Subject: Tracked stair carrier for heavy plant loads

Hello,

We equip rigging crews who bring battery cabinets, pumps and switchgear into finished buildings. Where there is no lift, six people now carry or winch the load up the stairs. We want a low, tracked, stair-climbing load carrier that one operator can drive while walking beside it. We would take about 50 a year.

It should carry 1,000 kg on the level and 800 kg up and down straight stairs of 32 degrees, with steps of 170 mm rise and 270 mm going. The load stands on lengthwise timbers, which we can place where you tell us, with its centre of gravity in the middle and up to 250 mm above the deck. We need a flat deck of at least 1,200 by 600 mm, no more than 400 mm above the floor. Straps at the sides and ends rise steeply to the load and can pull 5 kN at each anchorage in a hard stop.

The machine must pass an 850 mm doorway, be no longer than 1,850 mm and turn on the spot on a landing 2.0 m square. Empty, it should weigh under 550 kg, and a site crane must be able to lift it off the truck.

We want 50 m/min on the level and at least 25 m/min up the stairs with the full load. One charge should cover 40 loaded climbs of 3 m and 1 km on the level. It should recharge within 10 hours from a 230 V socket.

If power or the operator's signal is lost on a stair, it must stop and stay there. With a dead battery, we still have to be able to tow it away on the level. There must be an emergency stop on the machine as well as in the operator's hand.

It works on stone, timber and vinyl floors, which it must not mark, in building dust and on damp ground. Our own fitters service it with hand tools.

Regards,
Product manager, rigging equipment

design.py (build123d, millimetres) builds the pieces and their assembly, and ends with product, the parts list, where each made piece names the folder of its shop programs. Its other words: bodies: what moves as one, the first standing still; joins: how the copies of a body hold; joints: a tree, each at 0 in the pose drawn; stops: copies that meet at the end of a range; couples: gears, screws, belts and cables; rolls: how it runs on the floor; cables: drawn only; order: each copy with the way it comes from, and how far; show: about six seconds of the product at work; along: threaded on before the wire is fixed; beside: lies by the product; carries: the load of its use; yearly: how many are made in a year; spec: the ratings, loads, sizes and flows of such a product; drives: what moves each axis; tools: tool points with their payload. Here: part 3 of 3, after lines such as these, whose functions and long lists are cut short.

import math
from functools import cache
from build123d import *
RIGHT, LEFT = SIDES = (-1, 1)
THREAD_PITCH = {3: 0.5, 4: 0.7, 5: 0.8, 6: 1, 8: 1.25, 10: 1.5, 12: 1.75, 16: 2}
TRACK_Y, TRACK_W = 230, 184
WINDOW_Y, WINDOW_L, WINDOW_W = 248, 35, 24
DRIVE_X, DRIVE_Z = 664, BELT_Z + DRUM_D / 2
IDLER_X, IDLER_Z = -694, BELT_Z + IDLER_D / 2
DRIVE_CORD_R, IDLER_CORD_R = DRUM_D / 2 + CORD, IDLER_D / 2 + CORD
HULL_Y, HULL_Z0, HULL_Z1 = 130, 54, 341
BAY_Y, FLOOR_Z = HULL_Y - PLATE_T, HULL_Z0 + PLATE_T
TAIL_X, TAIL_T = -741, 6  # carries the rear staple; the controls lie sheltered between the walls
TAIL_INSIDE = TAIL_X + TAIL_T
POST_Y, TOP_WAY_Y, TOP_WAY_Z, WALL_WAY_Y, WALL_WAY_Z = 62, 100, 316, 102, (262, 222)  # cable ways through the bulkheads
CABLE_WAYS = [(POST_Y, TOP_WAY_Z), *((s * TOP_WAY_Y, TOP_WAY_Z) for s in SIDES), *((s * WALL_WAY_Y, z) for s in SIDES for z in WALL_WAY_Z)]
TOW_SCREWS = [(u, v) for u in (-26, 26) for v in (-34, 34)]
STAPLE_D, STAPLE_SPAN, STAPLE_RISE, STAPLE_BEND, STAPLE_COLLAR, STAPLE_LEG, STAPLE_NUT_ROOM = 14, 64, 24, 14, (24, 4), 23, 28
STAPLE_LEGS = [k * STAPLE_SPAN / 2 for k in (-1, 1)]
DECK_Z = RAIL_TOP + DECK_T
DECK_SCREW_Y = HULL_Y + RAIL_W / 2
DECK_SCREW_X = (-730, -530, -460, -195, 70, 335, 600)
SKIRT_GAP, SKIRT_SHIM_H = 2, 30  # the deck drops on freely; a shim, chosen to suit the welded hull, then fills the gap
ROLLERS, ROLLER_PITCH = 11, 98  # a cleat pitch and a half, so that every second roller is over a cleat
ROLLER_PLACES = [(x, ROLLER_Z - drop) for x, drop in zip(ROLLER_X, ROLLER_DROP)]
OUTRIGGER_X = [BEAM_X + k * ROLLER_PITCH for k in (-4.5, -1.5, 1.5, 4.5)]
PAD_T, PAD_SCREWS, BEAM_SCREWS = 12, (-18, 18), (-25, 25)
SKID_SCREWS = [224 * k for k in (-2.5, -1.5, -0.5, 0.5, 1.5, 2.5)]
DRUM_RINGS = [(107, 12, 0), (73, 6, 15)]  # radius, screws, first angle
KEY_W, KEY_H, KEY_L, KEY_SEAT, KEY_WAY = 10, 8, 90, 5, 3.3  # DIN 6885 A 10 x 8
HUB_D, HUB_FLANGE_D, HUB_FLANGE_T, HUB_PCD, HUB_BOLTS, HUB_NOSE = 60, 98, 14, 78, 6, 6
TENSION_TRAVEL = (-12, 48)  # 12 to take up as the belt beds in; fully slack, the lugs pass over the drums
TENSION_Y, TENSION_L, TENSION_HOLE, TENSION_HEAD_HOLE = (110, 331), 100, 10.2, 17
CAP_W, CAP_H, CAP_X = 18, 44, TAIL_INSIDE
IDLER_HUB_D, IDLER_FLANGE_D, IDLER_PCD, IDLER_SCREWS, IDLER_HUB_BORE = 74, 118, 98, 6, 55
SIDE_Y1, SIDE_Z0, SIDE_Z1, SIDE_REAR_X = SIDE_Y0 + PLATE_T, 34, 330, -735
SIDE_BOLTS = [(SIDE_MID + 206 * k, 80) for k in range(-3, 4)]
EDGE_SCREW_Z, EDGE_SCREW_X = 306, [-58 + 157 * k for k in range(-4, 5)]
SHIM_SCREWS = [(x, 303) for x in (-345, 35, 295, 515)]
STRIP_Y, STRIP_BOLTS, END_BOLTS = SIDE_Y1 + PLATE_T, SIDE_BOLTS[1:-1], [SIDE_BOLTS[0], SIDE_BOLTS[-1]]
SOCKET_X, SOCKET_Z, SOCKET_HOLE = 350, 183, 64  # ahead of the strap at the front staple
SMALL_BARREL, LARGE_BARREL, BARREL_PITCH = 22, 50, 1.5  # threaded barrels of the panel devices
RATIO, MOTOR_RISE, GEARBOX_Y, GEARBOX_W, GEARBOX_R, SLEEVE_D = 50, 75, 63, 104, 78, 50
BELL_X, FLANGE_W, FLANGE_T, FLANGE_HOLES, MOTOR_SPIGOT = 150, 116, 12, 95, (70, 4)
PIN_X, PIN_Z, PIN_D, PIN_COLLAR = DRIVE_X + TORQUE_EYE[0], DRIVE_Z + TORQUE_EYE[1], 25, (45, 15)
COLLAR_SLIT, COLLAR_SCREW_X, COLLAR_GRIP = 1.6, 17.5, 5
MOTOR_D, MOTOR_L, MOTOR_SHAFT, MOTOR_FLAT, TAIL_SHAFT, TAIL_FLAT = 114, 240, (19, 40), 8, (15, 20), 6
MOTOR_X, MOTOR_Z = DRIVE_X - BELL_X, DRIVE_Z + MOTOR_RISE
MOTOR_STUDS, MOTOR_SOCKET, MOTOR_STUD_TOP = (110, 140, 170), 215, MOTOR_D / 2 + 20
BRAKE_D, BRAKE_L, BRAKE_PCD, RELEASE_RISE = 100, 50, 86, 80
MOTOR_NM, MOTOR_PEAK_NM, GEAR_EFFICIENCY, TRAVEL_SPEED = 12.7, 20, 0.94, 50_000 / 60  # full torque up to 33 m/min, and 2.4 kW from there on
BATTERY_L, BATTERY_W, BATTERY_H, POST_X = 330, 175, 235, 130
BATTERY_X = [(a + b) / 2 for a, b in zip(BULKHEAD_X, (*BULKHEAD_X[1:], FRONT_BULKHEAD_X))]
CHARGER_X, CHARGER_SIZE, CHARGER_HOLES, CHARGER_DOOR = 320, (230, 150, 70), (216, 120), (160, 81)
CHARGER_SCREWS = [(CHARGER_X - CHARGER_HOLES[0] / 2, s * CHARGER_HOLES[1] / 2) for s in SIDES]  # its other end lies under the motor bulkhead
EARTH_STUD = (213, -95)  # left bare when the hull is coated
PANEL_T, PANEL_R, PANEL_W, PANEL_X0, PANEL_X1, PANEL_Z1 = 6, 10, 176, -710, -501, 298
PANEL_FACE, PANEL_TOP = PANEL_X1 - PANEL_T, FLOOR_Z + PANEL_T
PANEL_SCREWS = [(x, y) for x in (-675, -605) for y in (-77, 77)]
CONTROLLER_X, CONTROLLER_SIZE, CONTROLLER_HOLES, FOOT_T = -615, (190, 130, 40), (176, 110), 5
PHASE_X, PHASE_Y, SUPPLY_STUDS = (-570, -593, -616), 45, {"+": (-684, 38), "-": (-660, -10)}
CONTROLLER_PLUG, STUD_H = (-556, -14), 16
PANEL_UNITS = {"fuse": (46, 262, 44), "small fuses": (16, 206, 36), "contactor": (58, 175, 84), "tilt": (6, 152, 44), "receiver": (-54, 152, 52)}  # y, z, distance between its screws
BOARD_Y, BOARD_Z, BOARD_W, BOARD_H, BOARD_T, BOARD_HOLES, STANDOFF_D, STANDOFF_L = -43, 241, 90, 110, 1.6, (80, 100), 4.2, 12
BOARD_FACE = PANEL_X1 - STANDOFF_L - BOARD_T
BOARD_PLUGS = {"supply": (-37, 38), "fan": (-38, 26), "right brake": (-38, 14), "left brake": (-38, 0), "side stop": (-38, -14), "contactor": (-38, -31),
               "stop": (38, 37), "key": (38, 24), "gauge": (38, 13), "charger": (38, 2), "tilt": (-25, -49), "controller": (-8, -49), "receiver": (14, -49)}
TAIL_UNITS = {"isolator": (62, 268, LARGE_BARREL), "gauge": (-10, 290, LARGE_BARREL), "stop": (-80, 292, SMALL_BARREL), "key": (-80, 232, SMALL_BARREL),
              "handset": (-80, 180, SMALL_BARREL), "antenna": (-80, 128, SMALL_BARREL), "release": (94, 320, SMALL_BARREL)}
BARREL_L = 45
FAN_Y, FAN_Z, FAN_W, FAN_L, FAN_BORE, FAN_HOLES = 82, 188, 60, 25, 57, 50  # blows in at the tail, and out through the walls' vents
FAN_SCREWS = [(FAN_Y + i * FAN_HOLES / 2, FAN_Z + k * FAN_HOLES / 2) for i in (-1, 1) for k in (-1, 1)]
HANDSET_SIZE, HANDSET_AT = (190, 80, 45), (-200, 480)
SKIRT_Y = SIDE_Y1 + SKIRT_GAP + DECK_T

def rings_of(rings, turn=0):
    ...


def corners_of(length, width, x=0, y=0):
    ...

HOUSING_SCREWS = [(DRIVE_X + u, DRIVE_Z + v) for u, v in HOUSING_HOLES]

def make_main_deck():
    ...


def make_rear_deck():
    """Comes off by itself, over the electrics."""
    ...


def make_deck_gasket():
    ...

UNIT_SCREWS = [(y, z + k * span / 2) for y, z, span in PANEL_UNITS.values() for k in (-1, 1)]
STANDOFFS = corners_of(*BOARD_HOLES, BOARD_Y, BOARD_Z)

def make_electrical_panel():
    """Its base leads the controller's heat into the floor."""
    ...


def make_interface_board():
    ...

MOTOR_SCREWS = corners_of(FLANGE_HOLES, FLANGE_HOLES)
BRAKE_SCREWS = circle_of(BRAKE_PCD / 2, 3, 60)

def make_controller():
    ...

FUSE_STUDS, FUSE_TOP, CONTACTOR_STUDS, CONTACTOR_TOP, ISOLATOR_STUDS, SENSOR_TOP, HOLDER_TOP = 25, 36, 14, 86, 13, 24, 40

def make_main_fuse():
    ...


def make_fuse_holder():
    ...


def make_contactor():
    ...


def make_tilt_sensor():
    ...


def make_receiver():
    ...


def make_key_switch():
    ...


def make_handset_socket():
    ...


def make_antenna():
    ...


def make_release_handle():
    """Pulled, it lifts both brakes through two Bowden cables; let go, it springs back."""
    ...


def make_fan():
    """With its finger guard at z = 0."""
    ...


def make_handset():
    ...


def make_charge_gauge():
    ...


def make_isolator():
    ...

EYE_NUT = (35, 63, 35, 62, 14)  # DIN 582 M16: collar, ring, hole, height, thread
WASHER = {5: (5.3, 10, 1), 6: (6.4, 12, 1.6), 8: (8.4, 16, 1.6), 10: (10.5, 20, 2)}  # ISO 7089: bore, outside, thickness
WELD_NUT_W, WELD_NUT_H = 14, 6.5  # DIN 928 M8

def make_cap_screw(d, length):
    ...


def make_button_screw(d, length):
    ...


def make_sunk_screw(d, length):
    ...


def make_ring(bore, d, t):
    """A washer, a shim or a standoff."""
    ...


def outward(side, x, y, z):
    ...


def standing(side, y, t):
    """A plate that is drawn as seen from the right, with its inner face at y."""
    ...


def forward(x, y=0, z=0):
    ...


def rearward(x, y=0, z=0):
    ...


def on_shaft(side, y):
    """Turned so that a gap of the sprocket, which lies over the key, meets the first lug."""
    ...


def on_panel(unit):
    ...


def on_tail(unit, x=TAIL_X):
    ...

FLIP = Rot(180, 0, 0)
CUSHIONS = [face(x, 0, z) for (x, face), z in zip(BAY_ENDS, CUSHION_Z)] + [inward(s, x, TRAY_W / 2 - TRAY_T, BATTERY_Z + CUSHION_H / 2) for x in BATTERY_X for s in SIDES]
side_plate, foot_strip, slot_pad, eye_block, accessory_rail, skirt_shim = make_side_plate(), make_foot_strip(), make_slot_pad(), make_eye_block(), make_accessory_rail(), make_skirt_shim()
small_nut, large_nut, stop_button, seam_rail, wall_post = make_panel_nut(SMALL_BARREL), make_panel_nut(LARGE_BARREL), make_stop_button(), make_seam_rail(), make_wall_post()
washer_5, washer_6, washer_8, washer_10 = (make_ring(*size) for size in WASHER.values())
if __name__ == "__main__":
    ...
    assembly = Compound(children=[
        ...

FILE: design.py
        *[Pos(x, y, FLOOR_Z + FOOT_T) * make_cap_screw(5, 10) for x, y in CHARGER_SCREWS],  # Charger screw
        Pos(*EARTH_STUD, FLOOR_Z) * washer_5,  # Earth washer-1
        Pos(*EARTH_STUD, FLOOR_Z + WASHER[5][2]) * make_cap_screw(5, 6),  # Earth screw-1

        Pos(0, 0, 0) * make_electrical_panel(),  # Electrical panel-1
        *[Pos(x, y, PANEL_TOP) * washer_5 for x, y in PANEL_SCREWS],  # Panel washer
        *[Pos(x, y, PANEL_TOP + WASHER[5][2]) * make_cap_screw(5, 12) for x, y in PANEL_SCREWS],  # Panel screw
        Pos(CONTROLLER_X, 0, PANEL_TOP) * make_controller(),  # Motor controller-1
        *[Pos(x, y, PANEL_TOP + FOOT_T) * make_cap_screw(4, 10) for x, y in corners_of(*CONTROLLER_HOLES, CONTROLLER_X)],  # Unit screw
        on_panel("fuse") * make_main_fuse(),  # Main fuse-1
        on_panel("small fuses") * make_fuse_holder(),  # Fuse holder-1
        on_panel("contactor") * make_contactor(),  # Contactor-1
        on_panel("tilt") * make_tilt_sensor(),  # Tilt sensor-1
        on_panel("receiver") * make_receiver(),  # Radio receiver-1
        *[rearward(PANEL_FACE - FOOT_T, y, z) * make_cap_screw(4, 10) for y, z in UNIT_SCREWS],  # Unit screw
        *[rearward(PANEL_X1, y, z) * make_ring(3, STANDOFF_D, STANDOFF_L) for y, z in STANDOFFS],  # Standoff
        rearward(PANEL_X1 - STANDOFF_L, BOARD_Y, BOARD_Z) * make_interface_board(),  # Interface board-1
        *[rearward(BOARD_FACE, y, z) * make_button_screw(3, 8) for y, z in STANDOFFS],  # Board screw
        on_tail("isolator") * make_isolator(),  # Isolator-1
        on_tail("gauge") * make_charge_gauge(),  # Charge gauge-1
        on_tail("stop") * stop_button,  # Stop button-1
        on_tail("key") * make_key_switch(),  # Key switch-1
        on_tail("handset") * make_handset_socket(),  # Handset socket-1
        on_tail("antenna") * make_antenna(),  # Antenna-1
        on_tail("release") * make_release_handle(),  # Brake release-1
        *[on_tail(unit, TAIL_INSIDE) * FLIP * large_nut for unit in ("isolator", "gauge")],  # Large panel nut
        *[on_tail(unit, TAIL_INSIDE) * FLIP * small_nut for unit in ("stop", "key", "handset", "antenna", "release")],  # Small panel nut
        forward(TAIL_INSIDE, FAN_Y, FAN_Z) * make_fan(),  # Fan-1
        *[forward(TAIL_INSIDE + FAN_L, y, z) * make_cap_screw(4, 30) for y, z in FAN_SCREWS],  # Fan screw

        Pos(0, 0, HULL_Z1) * make_deck_gasket(),  # Deck gasket-1
        Pos(0, 0, 0) * make_main_deck(),  # Main deck-1
        Pos(0, 0, 0) * make_rear_deck(),  # Rear deck-1
        *[Pos(x, s * DECK_SCREW_Y, DECK_Z) * make_sunk_screw(6, 16) for s in SIDES for x in DECK_SCREW_X],  # Deck screw
        *[standing(s, SIDE_Y1, SKIRT_GAP) * skirt_shim for s in SIDES],  # Skirt shim
        *[outward(s, x, SKIRT_Y, EDGE_SCREW_Z) * make_button_screw(8, 20) for s in SIDES for x in EDGE_SCREW_X],  # Edge screw
        *[outward(s, x, SKIRT_Y, z) * make_button_screw(5, 16) for s in SIDES for x, z in SHIM_SCREWS],  # Shim screw
        Pos(*HANDSET_AT, 0) * make_handset(),  # Handset-1
    ])


# The product

BLACK, ZINC, STEEL, TRACK_GREY = "#202226 paint", "zinc steel", "steel", "#a39d8e rubber"
S235, S355, C45, ALUMINIUM = "mild steel S235", "structural steel S355", "steel C45", "aluminium 5052-H32"
MADE = [
    (S235, BLACK, ["Floor", "Hull wall", "Nose"]),
    (S355, BLACK, ["Tail plate"]),
    (S235, BLACK, ["Bulkhead", "Front bulkhead", "Motor bulkhead", "Wall post", "Slot doubler", "Deck rail", "Seam rail", "Outrigger", "Outrigger pad", "Tension cap",
                   "Conduit", "Conduit end", "Battery lug", "Battery tray", "Tow plate", "Tow backing", "Roller beam", "Right carrier", "Left carrier", "Side plate", "Foot strip", "Slot pad",
                   "Eye block", "Accessory rail", "Battery clamp"]),
    (S235, ZINC, ["Slot cover", "Shaft washer", "Axle sleeve"]),
    (S355, ZINC, ["Drum spacer", "Inner spacer", "Idler spacer"]),
    ("aluminium 6061-T6", "aluminium", ["Roller core"]),
    (S355, "blackened steel", ["Sprocket"]),
    (C45, "blackened steel", ["Sprocket hub", "Idler hub", "Bearing housing"]),
    (C45, ZINC, ["Roller axle", "Idler axle", "Torque pin"]),
    ("alloy steel 42CrMo4", "blackened steel", ["Drive shaft"]),
    (ALUMINIUM, BLACK, ["Main deck", "Rear deck"]),
    (ALUMINIUM, "aluminium", ["Electrical panel", "Skirt shim"]),
    ("HDPE", "#1b1c20 plastic", ["Outer drum", "Inner drum", "Idler outer drum", "Idler inner drum"]),  # UHMW polyethylene
    ("HDPE", "white plastic", ["Skid", "Top guide"]),  # UHMW polyethylene
    ("TPU", "#c8641e plastic", ["Roller tyre"]),
    ("rubber EPDM", "black rubber", ["Battery mat"]),
    ("foam", "black rubber", ["Deck gasket", "Cover seal", "Battery cushion", "Clamp pad"]),  # closed-cell EPDM, self-adhesive
    ("FR4", "green", ["Interface board"]),
]
STANDARD = {  # the screws have a locking patch
    "Tow screw": "ISO7380 M8x25", "Motor screw": "ISO4762 M8x25", "Brake screw": "ISO4762 M5x60", "Nose washer": "ISO7089 M10", "Nose screw": "ISO7380 M10x16", "Staple nut": "ISO4032 M12",
    "Wall screw": "ISO4762 M8x45", "Housing screw": "ISO4762 M8x40", "Hub screw": "ISO4762 M10x25", "Drum screw": "ISO4762 M6x70", "Inner screw": "ISO4762 M6x110", "Idler screw": "ISO4762 M6x50",
    "Drum washer": "ISO7089 M6", "Inner washer": "ISO7089 M6", "Idler washer": "ISO7089 M6", "Shaft screw": "ISO7380 M10x25", "Beam screw": "ISO4762 M8x20", "Beam washer": "ISO7089 M8",
    "Roller screw": "ISO4762 M10x20", "Skid screw": "ISO10642 M5x20", "Guide screw": "ISO10642 M5x25",
    "Axle nut": "ISO4032 M12", "Tension clip": "DIN6799 8", "Carrier screw": "ISO10642 M10x25", "Side washer": "ISO7089 M10", "Side screw": "ISO7380 M10x20", "Strip screw": "ISO7380 M10x25",
    "Eye screw": "ISO4762 M16x55", "Clamp screw": "ISO4762 M8x16", "Charger screw": "ISO4762 M5x10", "Panel screw": "ISO4762 M5x12", "Panel washer": "ISO7089 M5", "Unit screw": "ISO4762 M4x10",
    "Fan screw": "ISO4762 M4x30", "Standoff": f"STANDOFF M3x{STANDOFF_L}", "Board screw": "ISO7045 M3x8", "Deck screw": "ISO10642 M6x16", "Edge screw": "ISO7380 M8x20", "Shim screw": "ISO7380 M5x16",
    "Collar screw": "ISO4762 M5x16", "Earth screw": "ISO4762 M5x6", "Earth washer": "ISO7089 M5",
}


def thread(male, d, start, end, pitch=None):
    return {"male": male, "d": d, "pitch": pitch or THREAD_PITCH[d], "from": list(start), "to": list(end)}


def bought(name, material, finish, grams, threads=()):
    return {"bought": name, "material": material, "finish": finish, "grams": grams} | ({"threads": list(threads)} if threads else {})


def barrel_thread(d, male=True):
    return [thread(male, d, (0, 0, 0), (0, 0, -20 if male else 6), BARREL_PITCH)]


GEARBOX = "helical-bevel gearbox reducer 50:1, three case-hardened stages, 94 %, hollow shaft 35 mm, torque eye, 600 Nm, 1200 Nm for a short time"
MOTOR = "brushless DC motor 24 V 2.4 kW, 12.7 Nm to 1800 rpm, 20 Nm peak, 2730 rpm, with encoder and thermal sensor"
BRAKE = "spring-applied brake 24 V 30 W 16 Nm, with hand release"
BUSH = "bonded rubber torque-arm bush 25 x 45 x 66, sleeve 116 long"
TRACK = "non-marking rubber track belt 184 x 65.5 x 54, with cords, cross rods and steel drive clips"
# Sealed and greased for life; C3, since both rings are pressed
ROLLER_BEARING, IDLER_BEARING = "ball bearing 6204-2RS C3 20 x 47 x 14", "ball bearing 6206-2RS C3 30 x 62 x 16"
# The strip keeps the setting at the axle's inner end, which no nut clamps
TENSION_SCREW = f"captive socket-head adjusting screw M10 x {TENSION_L}, 8.8, threaded to its clip groove, with a locking strip along the thread, prevailing torque 1.5 Nm at least"
UNITS = {
    "Gearbox case": bought(GEARBOX, "cast iron", "#5d7f9e paint", 12000, [thread(False, 8, (-BELL_X, y, MOTOR_RISE + z), (FLANGE_T - BELL_X, y, MOTOR_RISE + z)) for y, z in MOTOR_SCREWS]),
    "Gearbox output": bought(GEARBOX, "case-hardening steel 16MnCr5", STEEL, 4500),
    "Gearbox input": bought(GEARBOX, "case-hardening steel 16MnCr5", STEEL, 500),
    "Motor stator": bought(MOTOR, "steel", "#3c4048 paint", 9500, [thread(False, 5, (x, y, MOTOR_L), (x, y, MOTOR_L - 14)) for x, y in BRAKE_SCREWS]),
    "Motor rotor": bought(MOTOR, "steel", STEEL, 4000),
    "Brake body": bought(BRAKE, "steel", ZINC, 2500),
    "Brake disc": bought(BRAKE, "steel", "dark grey paint", 300),
    "Torque bush": bought(BUSH, "rubber", "black rubber", 70),
    "Bush sleeve": bought(BUSH, "steel", ZINC, 280),
    "Pin collar": bought("clamping shaft collar 25 x 45 x 15", "steel", "blackened steel", 120,
                         [thread(False, 5, (COLLAR_SCREW_X, COLLAR_SLIT / 2, PIN_COLLAR[1] / 2), (COLLAR_SCREW_X, 12, PIN_COLLAR[1] / 2))]),
    **{f"{side} track": bought(f"{side.lower()} {TRACK}", "rubber", TRACK_GREY, 6700) for side in ("Right", "Left")},
    **{f"{side} track core": bought(f"{side.lower()} {TRACK}", "steel", ZINC, 4100) for side in ("Right", "Left")},
    "Drive bearing inner": bought("sealed spherical roller bearing 22207-2RS 35 x 72 x 28", "steel", STEEL, 220),
    "Drive bearing outer": bought("sealed spherical roller bearing 22207-2RS 35 x 72 x 28", "steel", STEEL, 300),
    "Idler bearing inner": bought(IDLER_BEARING, "steel", STEEL, 70),
    "Idler bearing outer": bought(IDLER_BEARING, "steel", STEEL, 130),
    "Roller bearing inner": bought(ROLLER_BEARING, "steel", STEEL, 38),
    "Roller bearing outer": bought(ROLLER_BEARING, "steel", STEEL, 68),
    "Circlip": bought("external circlip DIN 471 30 x 1.5", "spring steel", "blackened steel", 3) | {"flexible": True},
    "Tension screw": bought(TENSION_SCREW, "steel", ZINC, 68, [thread(True, 10, (0, 0, -12), (0, 0, -TENSION_L))]),
    "Key": bought(f"parallel key DIN 6885 A 10 x 8 x {KEY_L}", "steel", STEEL, 55),
    "Roller ring": bought("support washer DIN 988 S 20 x 28 x 2", "steel", STEEL, 5),
    "Weld nut": bought("square weld nut DIN 928 M8", "steel", BLACK, 7, [thread(False, 8, (0, 0, 0), (0, 0, WELD_NUT_H))]),
    "Lifting eye": bought("eye nut DIN 582 M16", "steel", BLACK, 240, [thread(False, 16, (0, 0, 0), (0, 0, EYE_NUT[4]))]),
    "Lashing staple": bought("forged lashing staple 14 x 64, M12 legs, 10 kN in any direction", "alloy steel 42CrMo4", ZINC, 180, [thread(True, 12, (u, 0, -5), (u, 0, -STAPLE_LEG)) for u in STAPLE_LEGS]),
    "Grommet": bought("rubber grommet 25 x 30 x 5", "rubber", "black rubber", 5),
    "Battery": bought("AGM lead battery 12 V 130 Ah, M8 studs, two folding handles", "ABS", "#8d9299 plastic", 37000),
    "Charger": bought("battery charger 110-230 V to 24 V 16 A, with fused output and drive interlock", "aluminium", "aluminium", 2800),
    "Motor controller": bought("two-channel regenerative brushless motor controller 24 V 2 x 200 A, closed loop, battery current held to 250 A, precharged from its key input", "aluminium", "#2f5fa8 paint", 1500),
    "Main fuse": bought("bolt-down fuse 250 A 32 V in its holder", "PA6", "black plastic", 120),
    "Fuse holder": bought("two-way blade fuse holder 32 V, with fuses of 25 A and 10 A", "PA6", "black plastic", 30),
    "Contactor": bought("DC contactor 24 V 500 A, coil 15 W, with mirror contact and a diode for the return current", "PA6", "#d9d5c8 plastic", 650),
    "Tilt sensor": bought("two-axis tilt sensor 5 V, 60 degrees", "PA6", "#e08a1e plastic", 50),
    "Radio receiver": bought("radio control receiver 24 V 2 W, with two stop relays, serial output and a port for the handset's cable", "ABS", "#e5c51c plastic", 90),
    "Handset": bought("radio handset with self-centring joystick, hold-to-run button, two-channel stop and cable port", "ABS", "dark grey plastic", 550),
    "Antenna": bought("low-profile panel antenna 22 mm", "ABS", "black plastic", 40, barrel_thread(SMALL_BARREL)),
    "Fan": bought("fan 24 V 6 W 60 x 25, 60 m3/h, with finger guard", "PA6", "black plastic", 90),
    "Isolator": bought("battery isolator switch 48 V 350 A, 600 A for five minutes", "PA6", "#c0281e plastic", 220, barrel_thread(LARGE_BARREL)),
    "Charge gauge": bought("battery charge gauge 24 V", "ABS", "dark grey plastic", 80, barrel_thread(LARGE_BARREL)),
    "Stop button": bought("emergency stop button 22 mm, 24 V 6 A, two contacts normally closed", "PA6", "#c0281e plastic", 55, barrel_thread(SMALL_BARREL)),
    "Key switch": bought("key switch 22 mm, 24 V 6 A", "zinc", "chrome", 70, barrel_thread(SMALL_BARREL)),
    "Handset socket": bought("locking socket 22 mm, 5 poles, with cap", "zinc", "chrome", 45, barrel_thread(SMALL_BARREL)),
    "Brake release": bought("spring-return pull handle 22 mm for two Bowden cables", "zinc", "#e5c51c paint", 120, barrel_thread(SMALL_BARREL)),
    "Mains inlet": bought("mains inlet 250 V 15 A, earthed, with 6.3 A fuse and weather cap", "PA6", "#5c6166 plastic", 110, barrel_thread(SMALL_BARREL)),
    "Large panel nut": bought("panel nut M50 x 1.5", "PA6", "black plastic", 6, barrel_thread(LARGE_BARREL, False)),
    "Small panel nut": bought("panel nut M22 x 1.5", "PA6", "black plastic", 3, barrel_thread(SMALL_BARREL, False)),
}


def copies(piece, count, lot=0):
    """The lot-th run of count copies."""
    return [f"{piece}-{lot * count + k + 1}" for k in range(count)]


def put(names, way=None, travel=40):
    names = [names] if isinstance(names, str) else names
    return {"put": names} | ({"from": list(way), "travel": travel} if way else {})


def built(name, steps, way=None, travel=40, path=None):
    """A group that is built aside, and the step that puts it in."""
    return [{"group": name, "steps": steps}, {"put": ["@" + name], "path": path} if path else put("@" + name, way, travel)]


UP, DOWN, AHEAD, ASTERN = (0, 0, 1), (0, 0, -1), (1, 0, 0), (-1, 0, 0)
NAMES = {RIGHT: "right", LEFT: "left"}
bodies, joints, joins, couples, stops, drives = {"frame": []}, [], [], [], [], []
weld_hull, fit_drives, fit_running_gear, fit_sides = [], [], [], []
weld_nuts = iter(copies("Weld nut", len(TOW_SCREWS) + 2 * (len(HOUSING_SCREWS) + len(OUTRIGGER_X) * len(BEAM_SCREWS) + len(EDGE_SCREW_X))))
tail_nuts = [next(weld_nuts) for _ in TOW_SCREWS]
wall_nuts = [[next(weld_nuts) for _ in HOUSING_SCREWS] for _ in SIDES]
beam_nuts = [[[next(weld_nuts) for _ in BEAM_SCREWS] for _ in OUTRIGGER_X] for _ in SIDES]
edge_nuts = [[next(weld_nuts) for _ in EDGE_SCREW_X] for _ in SIDES]


def joint(name, kind, on, at, axis, members, **more):
    bodies[name] = members
    joints.append({"name": name, "type": kind, "on": on, "moves": name, "at": list(at), "axis": list(axis), **more})


for n, side in enumerate(SIDES):
    name, out, inn = NAMES[side], (0, side, 0), (0, -side, 0)
    one = lambda piece: f"{piece}-{n + 1}"
    some = lambda piece, count: copies(piece, count, n)
    belt, belt_core, outer_plate = (f"{name.title()} {piece}-1" for piece in ("track", "track core", "carrier"))
    keys, housings, inners, outers = some("Key", 2), some("Bearing housing", 2), some("Drive bearing inner", 2), some("Drive bearing outer", 2)
    idler_inners, idler_outers, circlips, guides, skids = some("Idler bearing inner", 2), some("Idler bearing outer", 2), some("Circlip", 2), some("Top guide", 2), some("Skid", 2)
    caps, tensioners, tension_clips, beams = some("Tension cap", 2), some("Tension screw", 2), some("Tension clip", 2), some("Roller beam", 2)
    outriggers, pads = some("Outrigger", 4), some("Outrigger pad", 4)
    fixings = lambda wheel, count, lot: [copies(f"{wheel} {piece}", count, lot) for piece in ("spacer", "washer", "screw")]
    drum_fixings = [fixings(wheel, len(rings_of(DRUM_RINGS)), n) for wheel in ("Drum", "Inner")]
    idler_fixings = [fixings("Idler", IDLER_SCREWS, lot) for lot in (n, n + 2)]

    # Axes
    joint(f"{name} sprocket", "hinge", "frame", (DRIVE_X, side * WINDOW_Y, DRIVE_Z), (0, 1, 0),
          [*map(one, ("Drive shaft", "Gearbox output", "Sprocket hub", "Sprocket", "Outer drum", "Inner drum", "Shaft washer", "Shaft screw")), *keys, *inners,
           *some("Hub screw", HUB_BOLTS), *(part for drum_set in drum_fixings for parts in drum_set for part in parts)])
    joint(f"{name} rotor", "hinge", "frame", (MOTOR_X, side * GEARBOX_Y, MOTOR_Z), AHEAD, [*map(one, ("Motor rotor", "Gearbox input", "Brake disc"))])
    joint(f"{name} tension slide", "slide", "frame", (IDLER_X, side * TRACK_Y, IDLER_Z), AHEAD,
          [*map(one, ("Idler axle", "Slot cover", "Cover seal", "Axle sleeve", "Axle nut")), *circlips, *idler_inners], range=list(TENSION_TRAVEL))
    feed = -THREAD_PITCH[10] / 360
    joint(f"{name} tension screw", "hinge", "frame", (CAP_X, side * TENSION_Y[0], IDLER_Z), AHEAD, [tensioners[0], tension_clips[0]], range=sorted(travel / feed for travel in TENSION_TRAVEL))
    joint(f"{name} outer tension screw", "hinge", "frame", (CAP_X, side * TENSION_Y[1], IDLER_Z), AHEAD, [tensioners[1], tension_clips[1]])
    joint(f"{name} idler", "hinge", f"{name} tension slide", (IDLER_X, side * WINDOW_Y, IDLER_Z), (0, 1, 0),
          [*map(one, ("Idler hub", "Idler outer drum", "Idler inner drum")), *idler_outers, *(part for drum_set in idler_fixings for parts in drum_set for part in parts)])
    couples += [{"follows": f"{name} rotor", "drive": f"{name} sprocket", "ratio": RATIO, "between": [one("Gearbox input"), one("Gearbox output")], "unit": True},
                {"follows": f"{name} idler", "drive": f"{name} sprocket", "between": [one("Idler outer drum"), one("Outer drum")], "belt": belt}]
    # With the axle nut slackened, both screws are turned alike; a little more on one makes the track run true
    couples += [{"follows": f"{name} tension slide", "drive": f"{name} tension screw", "ratio": feed, "between": [one("Idler axle"), tensioners[0]]},
                {"follows": f"{name} outer tension screw", "drive": f"{name} tension slide", "ratio": 1 / feed, "between": [tensioners[1], one("Idler axle")]}]
    stops += [{"joint": f"{name} tension slide", "at": end, "between": [one("Idler axle"), one("Hull wall")]} for end in TENSION_TRAVEL]
    drives.append({"joint": f"{name} sprocket", "by": [one("Motor stator"), one("Motor rotor")], "rated": round(MOTOR_NM * RATIO * GEAR_EFFICIENCY), "peak": round(MOTOR_PEAK_NM * RATIO * GEAR_EFFICIENCY),
                   "speed": round(math.degrees(TRAVEL_SPEED / DRIVE_CORD_R)), "brake": True})

    # MIG welds of the hull, the carrier and the side plate
    joins += [[one("Hull wall"), part, "weld"] for part in ("Floor-1", "Nose-1", "Tail plate-1", *copies("Bulkhead", 2), "Front bulkhead-1", "Motor bulkhead-1", *copies("Seam rail", 2),
                                                            *map(one, ("Slot doubler", "Deck rail", "Wall post", "Conduit")), *some("Battery lug", 2), *outriggers, *wall_nuts[n])]
    joins += [[tube, part, "weld"] for tube, end, nuts in zip(outriggers, pads, beam_nuts[n]) for part in (end, *nuts)]
    joins += [[one("Conduit"), one("Conduit end"), "weld"], ["Floor-1", one("Wall post"), "weld"], ["Tail plate-1", caps[0], "weld"], [outer_plate, caps[1], "weld"]]
    joins += [[one("Side plate"), part, "weld"] for part in (one("Foot strip"), *some("Eye block", 2), one("Accessory rail"), *edge_nuts[n])]
    joins += [[one("Foot strip"), part, "weld"] for part in some("Slot pad", 2)]
    weld_hull += [put(caps[0], AHEAD)]
    weld_hull += built(f"{name} wall", [
        put(one("Hull wall")), put([one("Slot doubler"), one("Wall post"), *some("Battery lug", 2), *wall_nuts[n]], inn), put([one("Deck rail"), one("Conduit")], out), put(one("Conduit end"), out),
        *(step for k in range(4) for step in built(f"{name} outrigger {k + 1}", [put(outriggers[k]), put(beam_nuts[n][k], out, 110), put(pads[k], out)], out)),
    ], out)

    # Drive
    joins += [[part, one("Drive shaft"), "press"] for part in (*inners, *keys)] + [[one("Torque bush"), one("Gearbox case"), "press"]]
    fit_drives += built(f"{name} drive unit", [
        put([one("Gearbox case"), one("Gearbox output"), one("Gearbox input")]), put([one("Torque bush"), one("Bush sleeve")], out, 100),
        put([one("Motor stator"), one("Motor rotor")], ASTERN, 60), put(some("Motor screw", 4), ASTERN),
        put([one("Brake body"), one("Brake disc")], ASTERN), put(some("Brake screw", 3), ASTERN, 70),
    ], path=[[0, -4 * side, 0], [-140, 0, 0], [0, 0, 300]])
    fit_drives += built(f"{name} shaft", [
        put(one("Drive shaft")), put([inners[0], outers[0]], inn, 140), put(housings[0], inn, 140), put(keys, tuple(on_shaft(side, 0).x_axis.direction)),
    ], out, 130)
    fit_drives += [put(some("Wall screw", 4), out, 60)]
    fit_drives += built(f"{name} drive wheel", [
        put(one("Sprocket hub")), put(one("Sprocket"), out, 80), put(some("Hub screw", HUB_BOLTS), out, 80),
        put(one("Outer drum"), out, 80), *(put(parts, out, 80) for parts in drum_fixings[0]),
        put(one("Inner drum"), inn, 80), *(put(parts, inn, 120) for parts in drum_fixings[1]),
    ], out, 220)
    fit_drives += [put([inners[1], outers[1]], out), put(one("Shaft washer"), out), put(one("Shaft screw"), out)]

    # Rollers
    roller_steps = []
    for k, (x, z) in enumerate(ROLLER_PLACES):
        lot = n * ROLLERS + k
        shell, pin = f"Roller core-{lot + 1}", f"Roller axle-{lot + 1}"
        tyres, ins, outs, rings = (copies(f"Roller {piece}", 2, lot) for piece in ("tyre", "bearing inner", "bearing outer", "ring"))
        joint(f"{name} roller {k + 1}", "hinge", "frame", (x, side * WINDOW_Y, z), (0, 1, 0), [shell, *tyres, *outs])
        couples.append({"follows": f"{name} roller {k + 1}", "drive": f"{name} sprocket", "between": [tyres[0], one("Outer drum")], "belt": belt})
        joins += [[t, shell, "glue"] for t in tyres] + [[ring, shell, "press"] for ring in outs] + [[ring, pin, "press"] for ring in ins]
        roller_steps += built(f"{name} roller unit {k + 1}", [
            put(shell), put(tyres[0], inn), put(tyres[1], out), put([ins[0], outs[0]], inn), put(pin, out, 120), put([ins[1], outs[1]], out), put(rings[0], inn), put(rings[1], out),
        ], out, 60)
        roller_steps += [put(f"Roller screw-{2 * lot + 1}", inn)]
    fit_running_gear += built(f"{name} roller frame", [
        put(beams[0]), *roller_steps, put(beams[1], out, 60), put(some("Roller screw", 2 * ROLLERS)[1::2], out),
        put(skids[0], inn), put(copies("Skid screw", len(SKID_SCREWS), 2 * n), inn), put(skids[1], out), put(copies("Skid screw", len(SKID_SCREWS), 2 * n + 1), out),
    ], DOWN, 120)
    fit_running_gear += [put(some("Beam washer", 8), DOWN, 100), put(some("Beam screw", 8), DOWN, 100), put(guides[0], out), put(copies("Guide screw", 4, 2 * n), out)]

    # Idler and track
    joins += [[belt_core, belt, "glue"], [one("Cover seal"), one("Slot cover"), "glue"]]  # the core is vulcanised in by the belt's maker
    joins += [[ring, one("Idler hub"), "press"] for ring in idler_outers] + [[ring, one("Idler axle"), "press"] for ring in idler_inners]
    joins += [[clip, one("Idler axle"), "snap"] for clip in circlips] + [[clip, screw, "snap"] for clip, screw in zip(tension_clips, tensioners)]
    fit_running_gear += built(f"{name} idler unit", [
        put(one("Idler hub")), put([idler_inners[0], idler_outers[0]], inn), put(one("Idler axle"), out, 220), put([idler_inners[1], idler_outers[1]], out, 110),
        put(circlips[0], inn, 70), put(circlips[1], out, 90), put(one("Idler outer drum"), out, 140), *(put(parts, out, 70) for parts in idler_fixings[0]),
        put(one("Idler inner drum"), inn, 150), *(put(parts, inn, 100) for parts in idler_fixings[1]), put(one("Slot cover"), inn), put(one("Cover seal"), inn),
    ], out, 240)
    fit_running_gear += [put(tensioners[0], ASTERN, 110), put(tension_clips[0], UP, 220), put([belt, belt_core]) | {"in_place": "wound"}]  # slipped on from the side with the idler slack

    # Carrier and side plate
    fit_sides += built(f"{name} carrier unit", [
        put(outer_plate), put(caps[1], ASTERN), put(housings[1], inn), put(some("Housing screw", 4), inn, 50), put(guides[1], inn), put(copies("Guide screw", 4, 2 * n + 1), inn),
    ], out, 70)
    fit_sides += [put(some("Carrier screw", 8), out), put(tensioners[1], ASTERN, 110), put(tension_clips[1], out)]
    fit_sides += built(f"{name} side", [
        put(one("Side plate")), put([one("Foot strip"), *some("Eye block", 2), one("Accessory rail")], out), put(some("Slot pad", 2), out), put(edge_nuts[n], inn),
        put(some("Lashing staple", 2), out), put(some("Staple nut", 4), inn), put(some("Lifting eye", 2), UP), put(some("Eye screw", 2), DOWN, 80),
    ], out, 70)
    fit_sides += [put([*some("Side washer", len(SIDE_BOLTS)), one("Axle sleeve")], out),
                  put([*some("Side screw", len(END_BOLTS)), *some("Strip screw", len(STRIP_BOLTS)), one("Axle nut"), ("Mains inlet-1", "Stop button-2")[n]], out, 60)]

joins += [["Floor-1", part, "weld"] for part in ("Nose-1", "Tail plate-1", *copies("Bulkhead", 2), "Front bulkhead-1", "Motor bulkhead-1", *copies("Battery tray", 2))]
joins += [[plate, part, "weld"] for plate, parts in (("Bulkhead-1", ["Seam rail-1"]), ("Nose-1", ["Seam rail-2"]), ("Tail plate-1", tail_nuts)) for part in parts]
cushion_seats = ["Bulkhead-1", "Bulkhead-2", "Bulkhead-2", "Front bulkhead-1", *(tray for tray in copies("Battery tray", 2) for _ in SIDES)]
joins += [[strip, seat, "glue"] for strip, seat in zip(copies("Battery cushion", len(CUSHIONS)), cushion_seats)]
joins += [["Deck gasket-1", wall, "glue"] for wall in copies("Hull wall", 2)]
joins += [[f"{soft}-{k}", f"{hard}-{k}", "glue"] for soft, hard in (("Battery mat", "Battery tray"), ("Clamp pad", "Battery clamp")) for k in (1, 2)]
joins += [[post, "Electrical panel-1", "press"] for post in copies("Standoff", 4)] + [["Pin collar-1", "Torque pin-1", "clamp"]]
grommet_seats = [*(plate for plate in copies("Bulkhead", 2) for _ in CABLE_WAYS), *copies("Hull wall", 2)]
grommets = copies("Grommet", len(grommet_seats))
joins += [[ring, seat, "snap"] for ring, seat in zip(grommets, grommet_seats)]

order = [
    put("Floor-1"), put([*copies("Battery tray", 2)], UP), put(["Tail plate-1", *copies("Bulkhead", 2), "Front bulkhead-1", "Motor bulkhead-1"], UP), put("Seam rail-1", ASTERN), put("Nose-1", AHEAD),
    put(tail_nuts, AHEAD), *weld_hull, put("Seam rail-2", UP),
    put(grommets[:-2], AHEAD, 20), *(put(ring, (0, -side, 0), 20) for ring, side in zip(grommets[-2:], SIDES)),
    put("Tow backing-1") | {"path": [[-200, 0, 0], [0, 0, 300]]}, put(copies("Nose washer", 4), AHEAD), put(copies("Nose screw", 4), AHEAD),
    *fit_drives, put("Pin collar-1", UP, 60), put("Torque pin-1", (0, RIGHT, 0), 270), put("Collar screw-1", UP), *fit_running_gear, *fit_sides,
    put("Charger-1") | {"path": [[-16, 0, 0], [0, 0, 6], [-235, 0, 0], [0, 0, 300]]}, put([*copies("Charger screw", 2), "Earth washer-1"], UP), put("Earth screw-1", UP),
    *built("panel", [
        put("Electrical panel-1"), put(copies("Standoff", 4), AHEAD), put("Motor controller-1", UP), put(copies("Unit screw", 4), UP),
        put(["Main fuse-1", "Fuse holder-1", "Contactor-1", "Tilt sensor-1", "Radio receiver-1", "Interface board-1"], ASTERN), put(copies("Unit screw", 4 + len(UNIT_SCREWS))[4:] + copies("Board screw", 4), ASTERN),
    ], path=[[-16, 0, 0], [0, 0, 300]]),
    put(copies("Panel washer", 4), UP), put(copies("Panel screw", 4), UP), put("Fan-1", AHEAD), put(copies("Fan screw", 4), AHEAD),
    put(["Isolator-1", "Charge gauge-1", "Stop button-1", "Key switch-1", "Handset socket-1", "Antenna-1", "Brake release-1"], ASTERN, 80),
    put(copies("Large panel nut", 2) + copies("Small panel nut", 5), AHEAD, 60),
    put(copies("Battery mat", 2), UP, 300), *(put(f"Battery cushion-{k + 1}") | {"path": [list(20 * place.z_axis.direction), [0, 0, 300]]} for k, place in enumerate(CUSHIONS)),
    put(copies("Battery", 2), UP, 300),
    *(step for k in (1, 2) for step in built(f"clamp {k}", [put(f"Battery clamp-{k}"), put(f"Clamp pad-{k}", DOWN)], UP, 60)), put(copies("Clamp screw", 4), UP),
    *(step for k, (way, back) in enumerate(((AHEAD, ASTERN), (ASTERN, AHEAD))) for step in (
        *built(f"tow point {k + 1}", [put(f"Tow plate-{k + 1}"), put(f"Lashing staple-{k + 5}", way), put(copies("Staple nut", 2, k + 4), back)], way), put(copies("Tow screw", 4, k), way))),
    put("Deck gasket-1", UP), put("Main deck-1", UP, 70), put("Rear deck-1", UP, 70), put(copies("Deck screw", 2 * len(DECK_SCREW_X)), UP), put(copies("Skirt shim", 2), ASTERN, 1440),
    *(put(copies("Edge screw", len(EDGE_SCREW_X), n) + copies("Shim screw", len(SHIM_SCREWS), n), (0, side, 0)) for n, side in enumerate(SIDES)),
    put("Handset-1", UP),
]


def cable(d, colour, *corners, bend=3.1):
    """Straight runs between the corners, bent at a radius of so many diameters."""
    corners = [Vector(p) for p in corners]
    ways = [(b - a).normalized() for a, b in zip(corners, corners[1:])]
    points = [(corners[0], ways[0])]
    for corner, before, after in zip(corners[1:], ways, ways[1:]):
        cut = bend * d * math.tan(math.radians(before.get_angle(after)) / 2)
        points += [(corner - before * cut, before), (corner + after * cut, after)]
    points.append((corners[-1], ways[-1]))
    return {"d": d, "finish": f"{colour} rubber", "through": [["frame", [round(v, 1) for v in p], [round(v, 3) for v in way]] for p, way in points]}


def plug(name, x, shift=0):
    """Out of a plug of the board, as far as x."""
    u, v = BOARD_PLUGS[name]
    return (BOARD_FACE - 7, BOARD_Y - u, BOARD_Z + v + shift), (x, BOARD_Y - u, BOARD_Z + v + shift)


def into_tail(unit, x):
    y, z, _ = TAIL_UNITS[unit]
    return (x, y, z), (TAIL_X + BARREL_L, y, z)


def lane(x0, x1, y, z):
    return (x0, y, z), (x1, y, z)


def phase_lead(side, k):
    """From the controller up its own wall, forward through both bulkheads, and over the brake to a stud of the motor."""
    (dy, dz), x, stud = PHASE_BUNDLE[k], PHASE_X[k], MOTOR_X - MOTOR_STUDS[::-1][k]
    y, z, top = side * (WALL_WAY_Y + dy), UPPER_WAY + dz, TERMINAL_Z + 11 * (k - 1)
    return (x, side * (PHASE_Y + 4), STUD_Z - 7), (x, y, STUD_Z - 7), *lane(x, 180 - 14 * k, y, z), *lane(236 - 14 * k, stud, y, top), (stud, side * (GEARBOX_Y + 4), TERMINAL_Z)


def signal(side, level, x0, x1):
    """Along a wall, in a flat stack."""
    return lane(x0, x1, side * WALL_WAY_Y, LOWER_WAY + SIGNAL_STACK[level])


def encoder_lead(side):
    x, y = CONTROLLER_PLUG
    low, socket_x = LOWER_WAY + SIGNAL_STACK[3], MOTOR_X - MOTOR_SOCKET
    return ((x, y + side * 20, STUD_Z - 8), (x, side * WALL_WAY_Y, STUD_Z - 8), *signal(side, 3, x, 211), (211, side * 35, low),
            *lane(211, socket_x, side * 35, TERMINAL_Z - 4), (socket_x, side * (GEARBOX_Y - 9), TERMINAL_Z - 4))


STUD_Z, CHARGER_TOP = PANEL_TOP + CONTROLLER_SIZE[2] + STUD_H, FLOOR_Z + CHARGER_SIZE[2]
POSTS, POST_Z, RETURN_Y = [x + k * POST_X for x in BATTERY_X for k in (-1, 1)], TOP_WAY_Z + 2, 4 - TOP_WAY_Y
UPPER_WAY, LOWER_WAY = WALL_WAY_Z
PHASE_BUNDLE, SIGNAL_STACK = [(-5.4, -3.2), (5.4, -3.2), (0, 6.2)], (-9.6, -4.4, 0.3, 5, 9.7)
FUSE_X, FUSE_Z = PANEL_FACE - FUSE_TOP, PANEL_UNITS["fuse"][1]
FUSE_IN, FUSE_OUT = (PANEL_UNITS["fuse"][0] + k * FUSE_STUDS for k in (1, -1))
ISOLATOR_X, ISOLATOR_Z = TAIL_X + BARREL_L + STUD_H, TAIL_UNITS["isolator"][1]
ISOLATOR_IN, ISOLATOR_OUT = (TAIL_UNITS["isolator"][0] + k * ISOLATOR_STUDS for k in (-1, 1))
CONTACTOR_X, CONTACTOR_Z = PANEL_FACE - CONTACTOR_TOP, PANEL_UNITS["contactor"][1]
CONTACTOR_IN, CONTACTOR_OUT = (PANEL_UNITS["contactor"][0] + k * CONTACTOR_STUDS for k in (1, -1))
PLUS, MINUS = SUPPLY_STUDS["+"], SUPPLY_STUDS["-"]
HOLDER_X, (HOLDER_Y, HOLDER_Z, _) = PANEL_FACE - HOLDER_TOP, PANEL_UNITS["small fuses"]
TERMINAL_Z, BRAKE_X, RELEASE_Z, SOCKET_Y = MOTOR_Z + MOTOR_STUD_TOP - 6, MOTOR_X - MOTOR_L - BRAKE_L, MOTOR_Z + RELEASE_RISE, SIDE_Y1 - BARREL_L
SENSOR_X, HANDLE_END = PANEL_FACE - SENSOR_TOP, TAIL_X + BARREL_L

BOWDEN_BEND, BOWDEN_Y, BOWDEN_Z = 12, -104, 324  # a steel sheath wants wide bends; the right one lies over the return lead

# Supply rails
#   24 V power, 222 A at full output and held to 250 A: batteries in series, 250 A fuse, isolator, contactor, controller, in 50 mm2 for 125 C.
#   24 V control, 4 A: from behind the isolator through a 10 A fuse to the board. There a 5 A fuse feeds the stop relays' contacts, and a 2 A fuse the key switch,
#     and so gauge, fan (0.25 A), receiver, regulator, both stop loops and the controller's key input, which precharges it.
#   Stop loops, two of 24 V 30 mA, through both stop buttons and the receiver's relays, one also through the charger's interlock. Each holds in a force-guided relay.
#     The two in series feed the contactor coil (0.6 A), both brakes (1.25 A each) and the controller's enable: opening either cuts the drives and drops the brakes.
#     The processor reads both loops, and starts only after it has seen both relays and the contactor open.
#   5 V, 0.05 A: the board's regulator, for its processor and the tilt sensor.
#   Mains, 110 to 230 V 5 A: fused side inlet, through its conduit to the charger, earth to its own stud in the floor. The charger gives 24 V 16 A through a 25 A fuse.
# Motors: one controller channel each, three leads of 25 mm2 for 125 C, 101 A rated and 160 A peak. Encoder and thermal sensor share a lead to the controller.
# Brakes, contactor coil and motion alarm: a low-side switch each on the board. The brakes lift only once the controller holds the rotors still.
# The handset talks to the receiver, by radio or through the tail's socket; receiver and controller each have a serial line to the board.
cables = [
    cable(13, "red", (POSTS[0] - 4, POST_Y, POST_Z), (FUSE_X + 4, POST_Y, POST_Z), (FUSE_X + 4, FUSE_IN, FUSE_Z + 4)),
    cable(13, "red", *lane(FUSE_X, -580, FUSE_OUT, FUSE_Z), *lane(-636, ISOLATOR_X, ISOLATOR_IN, ISOLATOR_Z)),
    cable(13, "red", *lane(ISOLATOR_X, -636, ISOLATOR_OUT, ISOLATOR_Z), *lane(-636, CONTACTOR_X, CONTACTOR_IN, CONTACTOR_Z)),
    cable(13, "red", *lane(CONTACTOR_X, PLUS[0], CONTACTOR_OUT, CONTACTOR_Z), (*PLUS, STUD_Z)),
    cable(13, "red", *lane(POSTS[1] + 4, POSTS[2] - 4, POST_Y, POST_Z)),
    cable(13, "black", (POSTS[3], POST_Y - 4, POST_Z), *lane(POSTS[3], -560, RETURN_Y, POST_Z), (*MINUS, POST_Z), (*MINUS, STUD_Z)),
    *(cable(10, colour, *phase_lead(side, k)) for side in SIDES for k, colour in enumerate(("yellow", "green", "blue"))),
    *(cable(5, "grey", *encoder_lead(side)) for side in SIDES),
    cable(4, "grey", *plug("right brake", -548), (-548, -55, 232), *signal(RIGHT, 4, -548, BRAKE_X)),
    cable(4, "grey", *plug("left brake", -556), (-550, 50, 232), *signal(LEFT, 4, -548, BRAKE_X)),
    cable(5, "grey", *plug("side stop", -549), (-549, 50, 222), *signal(LEFT, 1, -546, 213), (213, WALL_WAY_Y, 160), *lane(270, SOCKET_X, 70, 160), (SOCKET_X, 112, SOCKET_Z), (SOCKET_X, SOCKET_Y, SOCKET_Z)),
    cable(4, "grey", *plug("charger", -536), (-536, -96, 222), *signal(RIGHT, 2, -508, 220), (220, -WALL_WAY_Y, 168), (280, -40, 168), (280, -40, CHARGER_TOP)),
    cable(5, "red", (FUSE_X + 4, FUSE_OUT, FUSE_Z - 4), (FUSE_X + 4, FUSE_OUT, HOLDER_Z + 11)),
    cable(5, "red", *lane(HOLDER_X, -566, HOLDER_Y + 5, HOLDER_Z + 6), (-566, -30, 218), (-549, -70, 218), *signal(RIGHT, 1, -549, 215), (215, -WALL_WAY_Y, 158), (262, -52, 158), (262, -52, CHARGER_TOP)),
    cable(5, "black", *lane(MINUS[0] + 4, -636, MINUS[1], STUD_Z - 7), (-636, MINUS[1], 170), (-545, -68, 208), *signal(RIGHT, 0, -543, 192), (236, -64, 160), (236, -64, CHARGER_TOP)),
    cable(8, "black", (SOCKET_X, -SOCKET_Y, SOCKET_Z), (SOCKET_X, -112, SOCKET_Z), (SOCKET_X, -85, 162), (SOCKET_X, -40, 162), (SOCKET_X, -40, CHARGER_TOP)),
    cable(3, "#9acd32", (SOCKET_X, -112, SOCKET_Z - 6), (SOCKET_X, -112, 120), (*EARTH_STUD, 100), (*EARTH_STUD, FLOOR_Z + 6)),
    cable(3, "red", (CONTACTOR_X + 6, CONTACTOR_IN, CONTACTOR_Z + 4), (CONTACTOR_X + 6, CONTACTOR_IN, 214), (-536, 54, 214), (-536, HOLDER_Y + 12, HOLDER_Z + 4)),
    cable(3, "red", *lane(HOLDER_X, -578, HOLDER_Y - 6, HOLDER_Z - 4), (-578, 6, 255), *plug("supply", -570, -2)[::-1]),
    cable(3, "black", *plug("supply", -590, 2), (-682, -30, 240), *lane(-682, MINUS[0] - 4, MINUS[1], STUD_Z - 7)),
    cable(5, "grey", *plug("stop", -570), *into_tail("stop", -640)),
    cable(5, "grey", *plug("key", -590), *into_tail("key", -660)),
    cable(4, "grey", *plug("gauge", -590), (-640, -45, 270), *into_tail("gauge", -680)),
    cable(3, "grey", *plug("fan", -560), (-640, 12, 235), *lane(-690, TAIL_INSIDE + FAN_L, FAN_Y - FAN_W / 2 + 2, FAN_Z + 16)),
    cable(5, "grey", *lane(SENSOR_X, -580, -74, 158), *into_tail("handset", -660)),
    cable(4, "grey", *plug("contactor", -536), (-536, -5, 178), (-536, 30, 178)),
    cable(5, "grey", *plug("controller", CONTROLLER_PLUG[0]), (*CONTROLLER_PLUG, STUD_Z)),
    cable(5, "grey", *plug("receiver", -550), *lane(-550, SENSOR_X, -57, 150)),
    cable(3, "black", *lane(SENSOR_X, -580, -76, 136), *into_tail("antenna", -660)),
    cable(4, "grey", *plug("tilt", -546), *lane(-546, SENSOR_X, *PANEL_UNITS["tilt"][:2])),
    # Bowden cables of the brakes' hand release, each along its own wall
    cable(5, "black", *lane(HANDLE_END, 158, -RETURN_Y, RELEASE_Z + 1), *lane(201, BRAKE_X, GEARBOX_Y, RELEASE_Z), bend=BOWDEN_BEND),
    cable(5, "black", *lane(HANDLE_END, -652, -RETURN_Y, RELEASE_Z + 7), (-579, BOWDEN_Y, BOWDEN_Z + 6), *lane(-500, 151, BOWDEN_Y, BOWDEN_Z),
          *lane(200, BRAKE_X, -GEARBOX_Y, RELEASE_Z), bend=BOWDEN_BEND),
]


def travel(right, left, seconds):
    move = {"roll": (right + left) / 2}
    for name, run in (("right", right), ("left", left)):
        move[f"{name} sprocket"] = round(math.degrees(run / DRIVE_CORD_R), 1)
    return {"move": move, "seconds": seconds}


product = {
    "name": "Tracked stair-climbing load carrier",
    "yearly": 50,
    "pieces": {
        **{piece: {"folder": piece.lower().replace(" ", "_"), "material": material, "finish": finish} for material, finish, pieces in MADE for piece in pieces},
        **{piece: {"bought": size, "finish": ZINC} for piece, size in STANDARD.items()},
        **UNITS,
    },
    "bodies": bodies,
    "joins": joins,
    "joints": joints,
    "stops": stops,
    "couples": couples,
    "drives": drives,
    "tools": [{"on": "Main deck-1", "at": [0, 0, DECK_Z], "payload_kg": 1000}],
    "rolls": {"along": [1, 0, 0], "wheels": []},  # it runs on its tracks: no wheel touches the floor
    "beside": ["Handset-1"],
    "cables": cables,
    "order": order,
    "show": [travel(1200, 1200, 2.5), travel(1700, 700, 1.5), travel(1200, 1200, 1.5), travel(0, 0, 2.5)],
    "carries": [{"on": ["Main deck-1", "Rear deck-1"], "newtons": 9810}],  # spread, on timbers or a pallet
    "spec": {"size": [1651, 762, 349], "grams": 427000, "volts": 24,
             "watts": 4800,  # at the motors' shafts; they draw about 5300
             "loads": [*({"joint": f"{name} sprocket", "newton_metres": 590} for name in NAMES.values()),  # with 800 kg on stairs of 32 degrees, skids' drag included
                       {"on": "Lashing staple-1", "newtons": 5000, "way": [0, 0, 1]}, {"on": "Lashing staple-5", "newtons": 5000, "way": [0.5, 0, 0.87]}]},  # a strap's pull in a brake stop
}
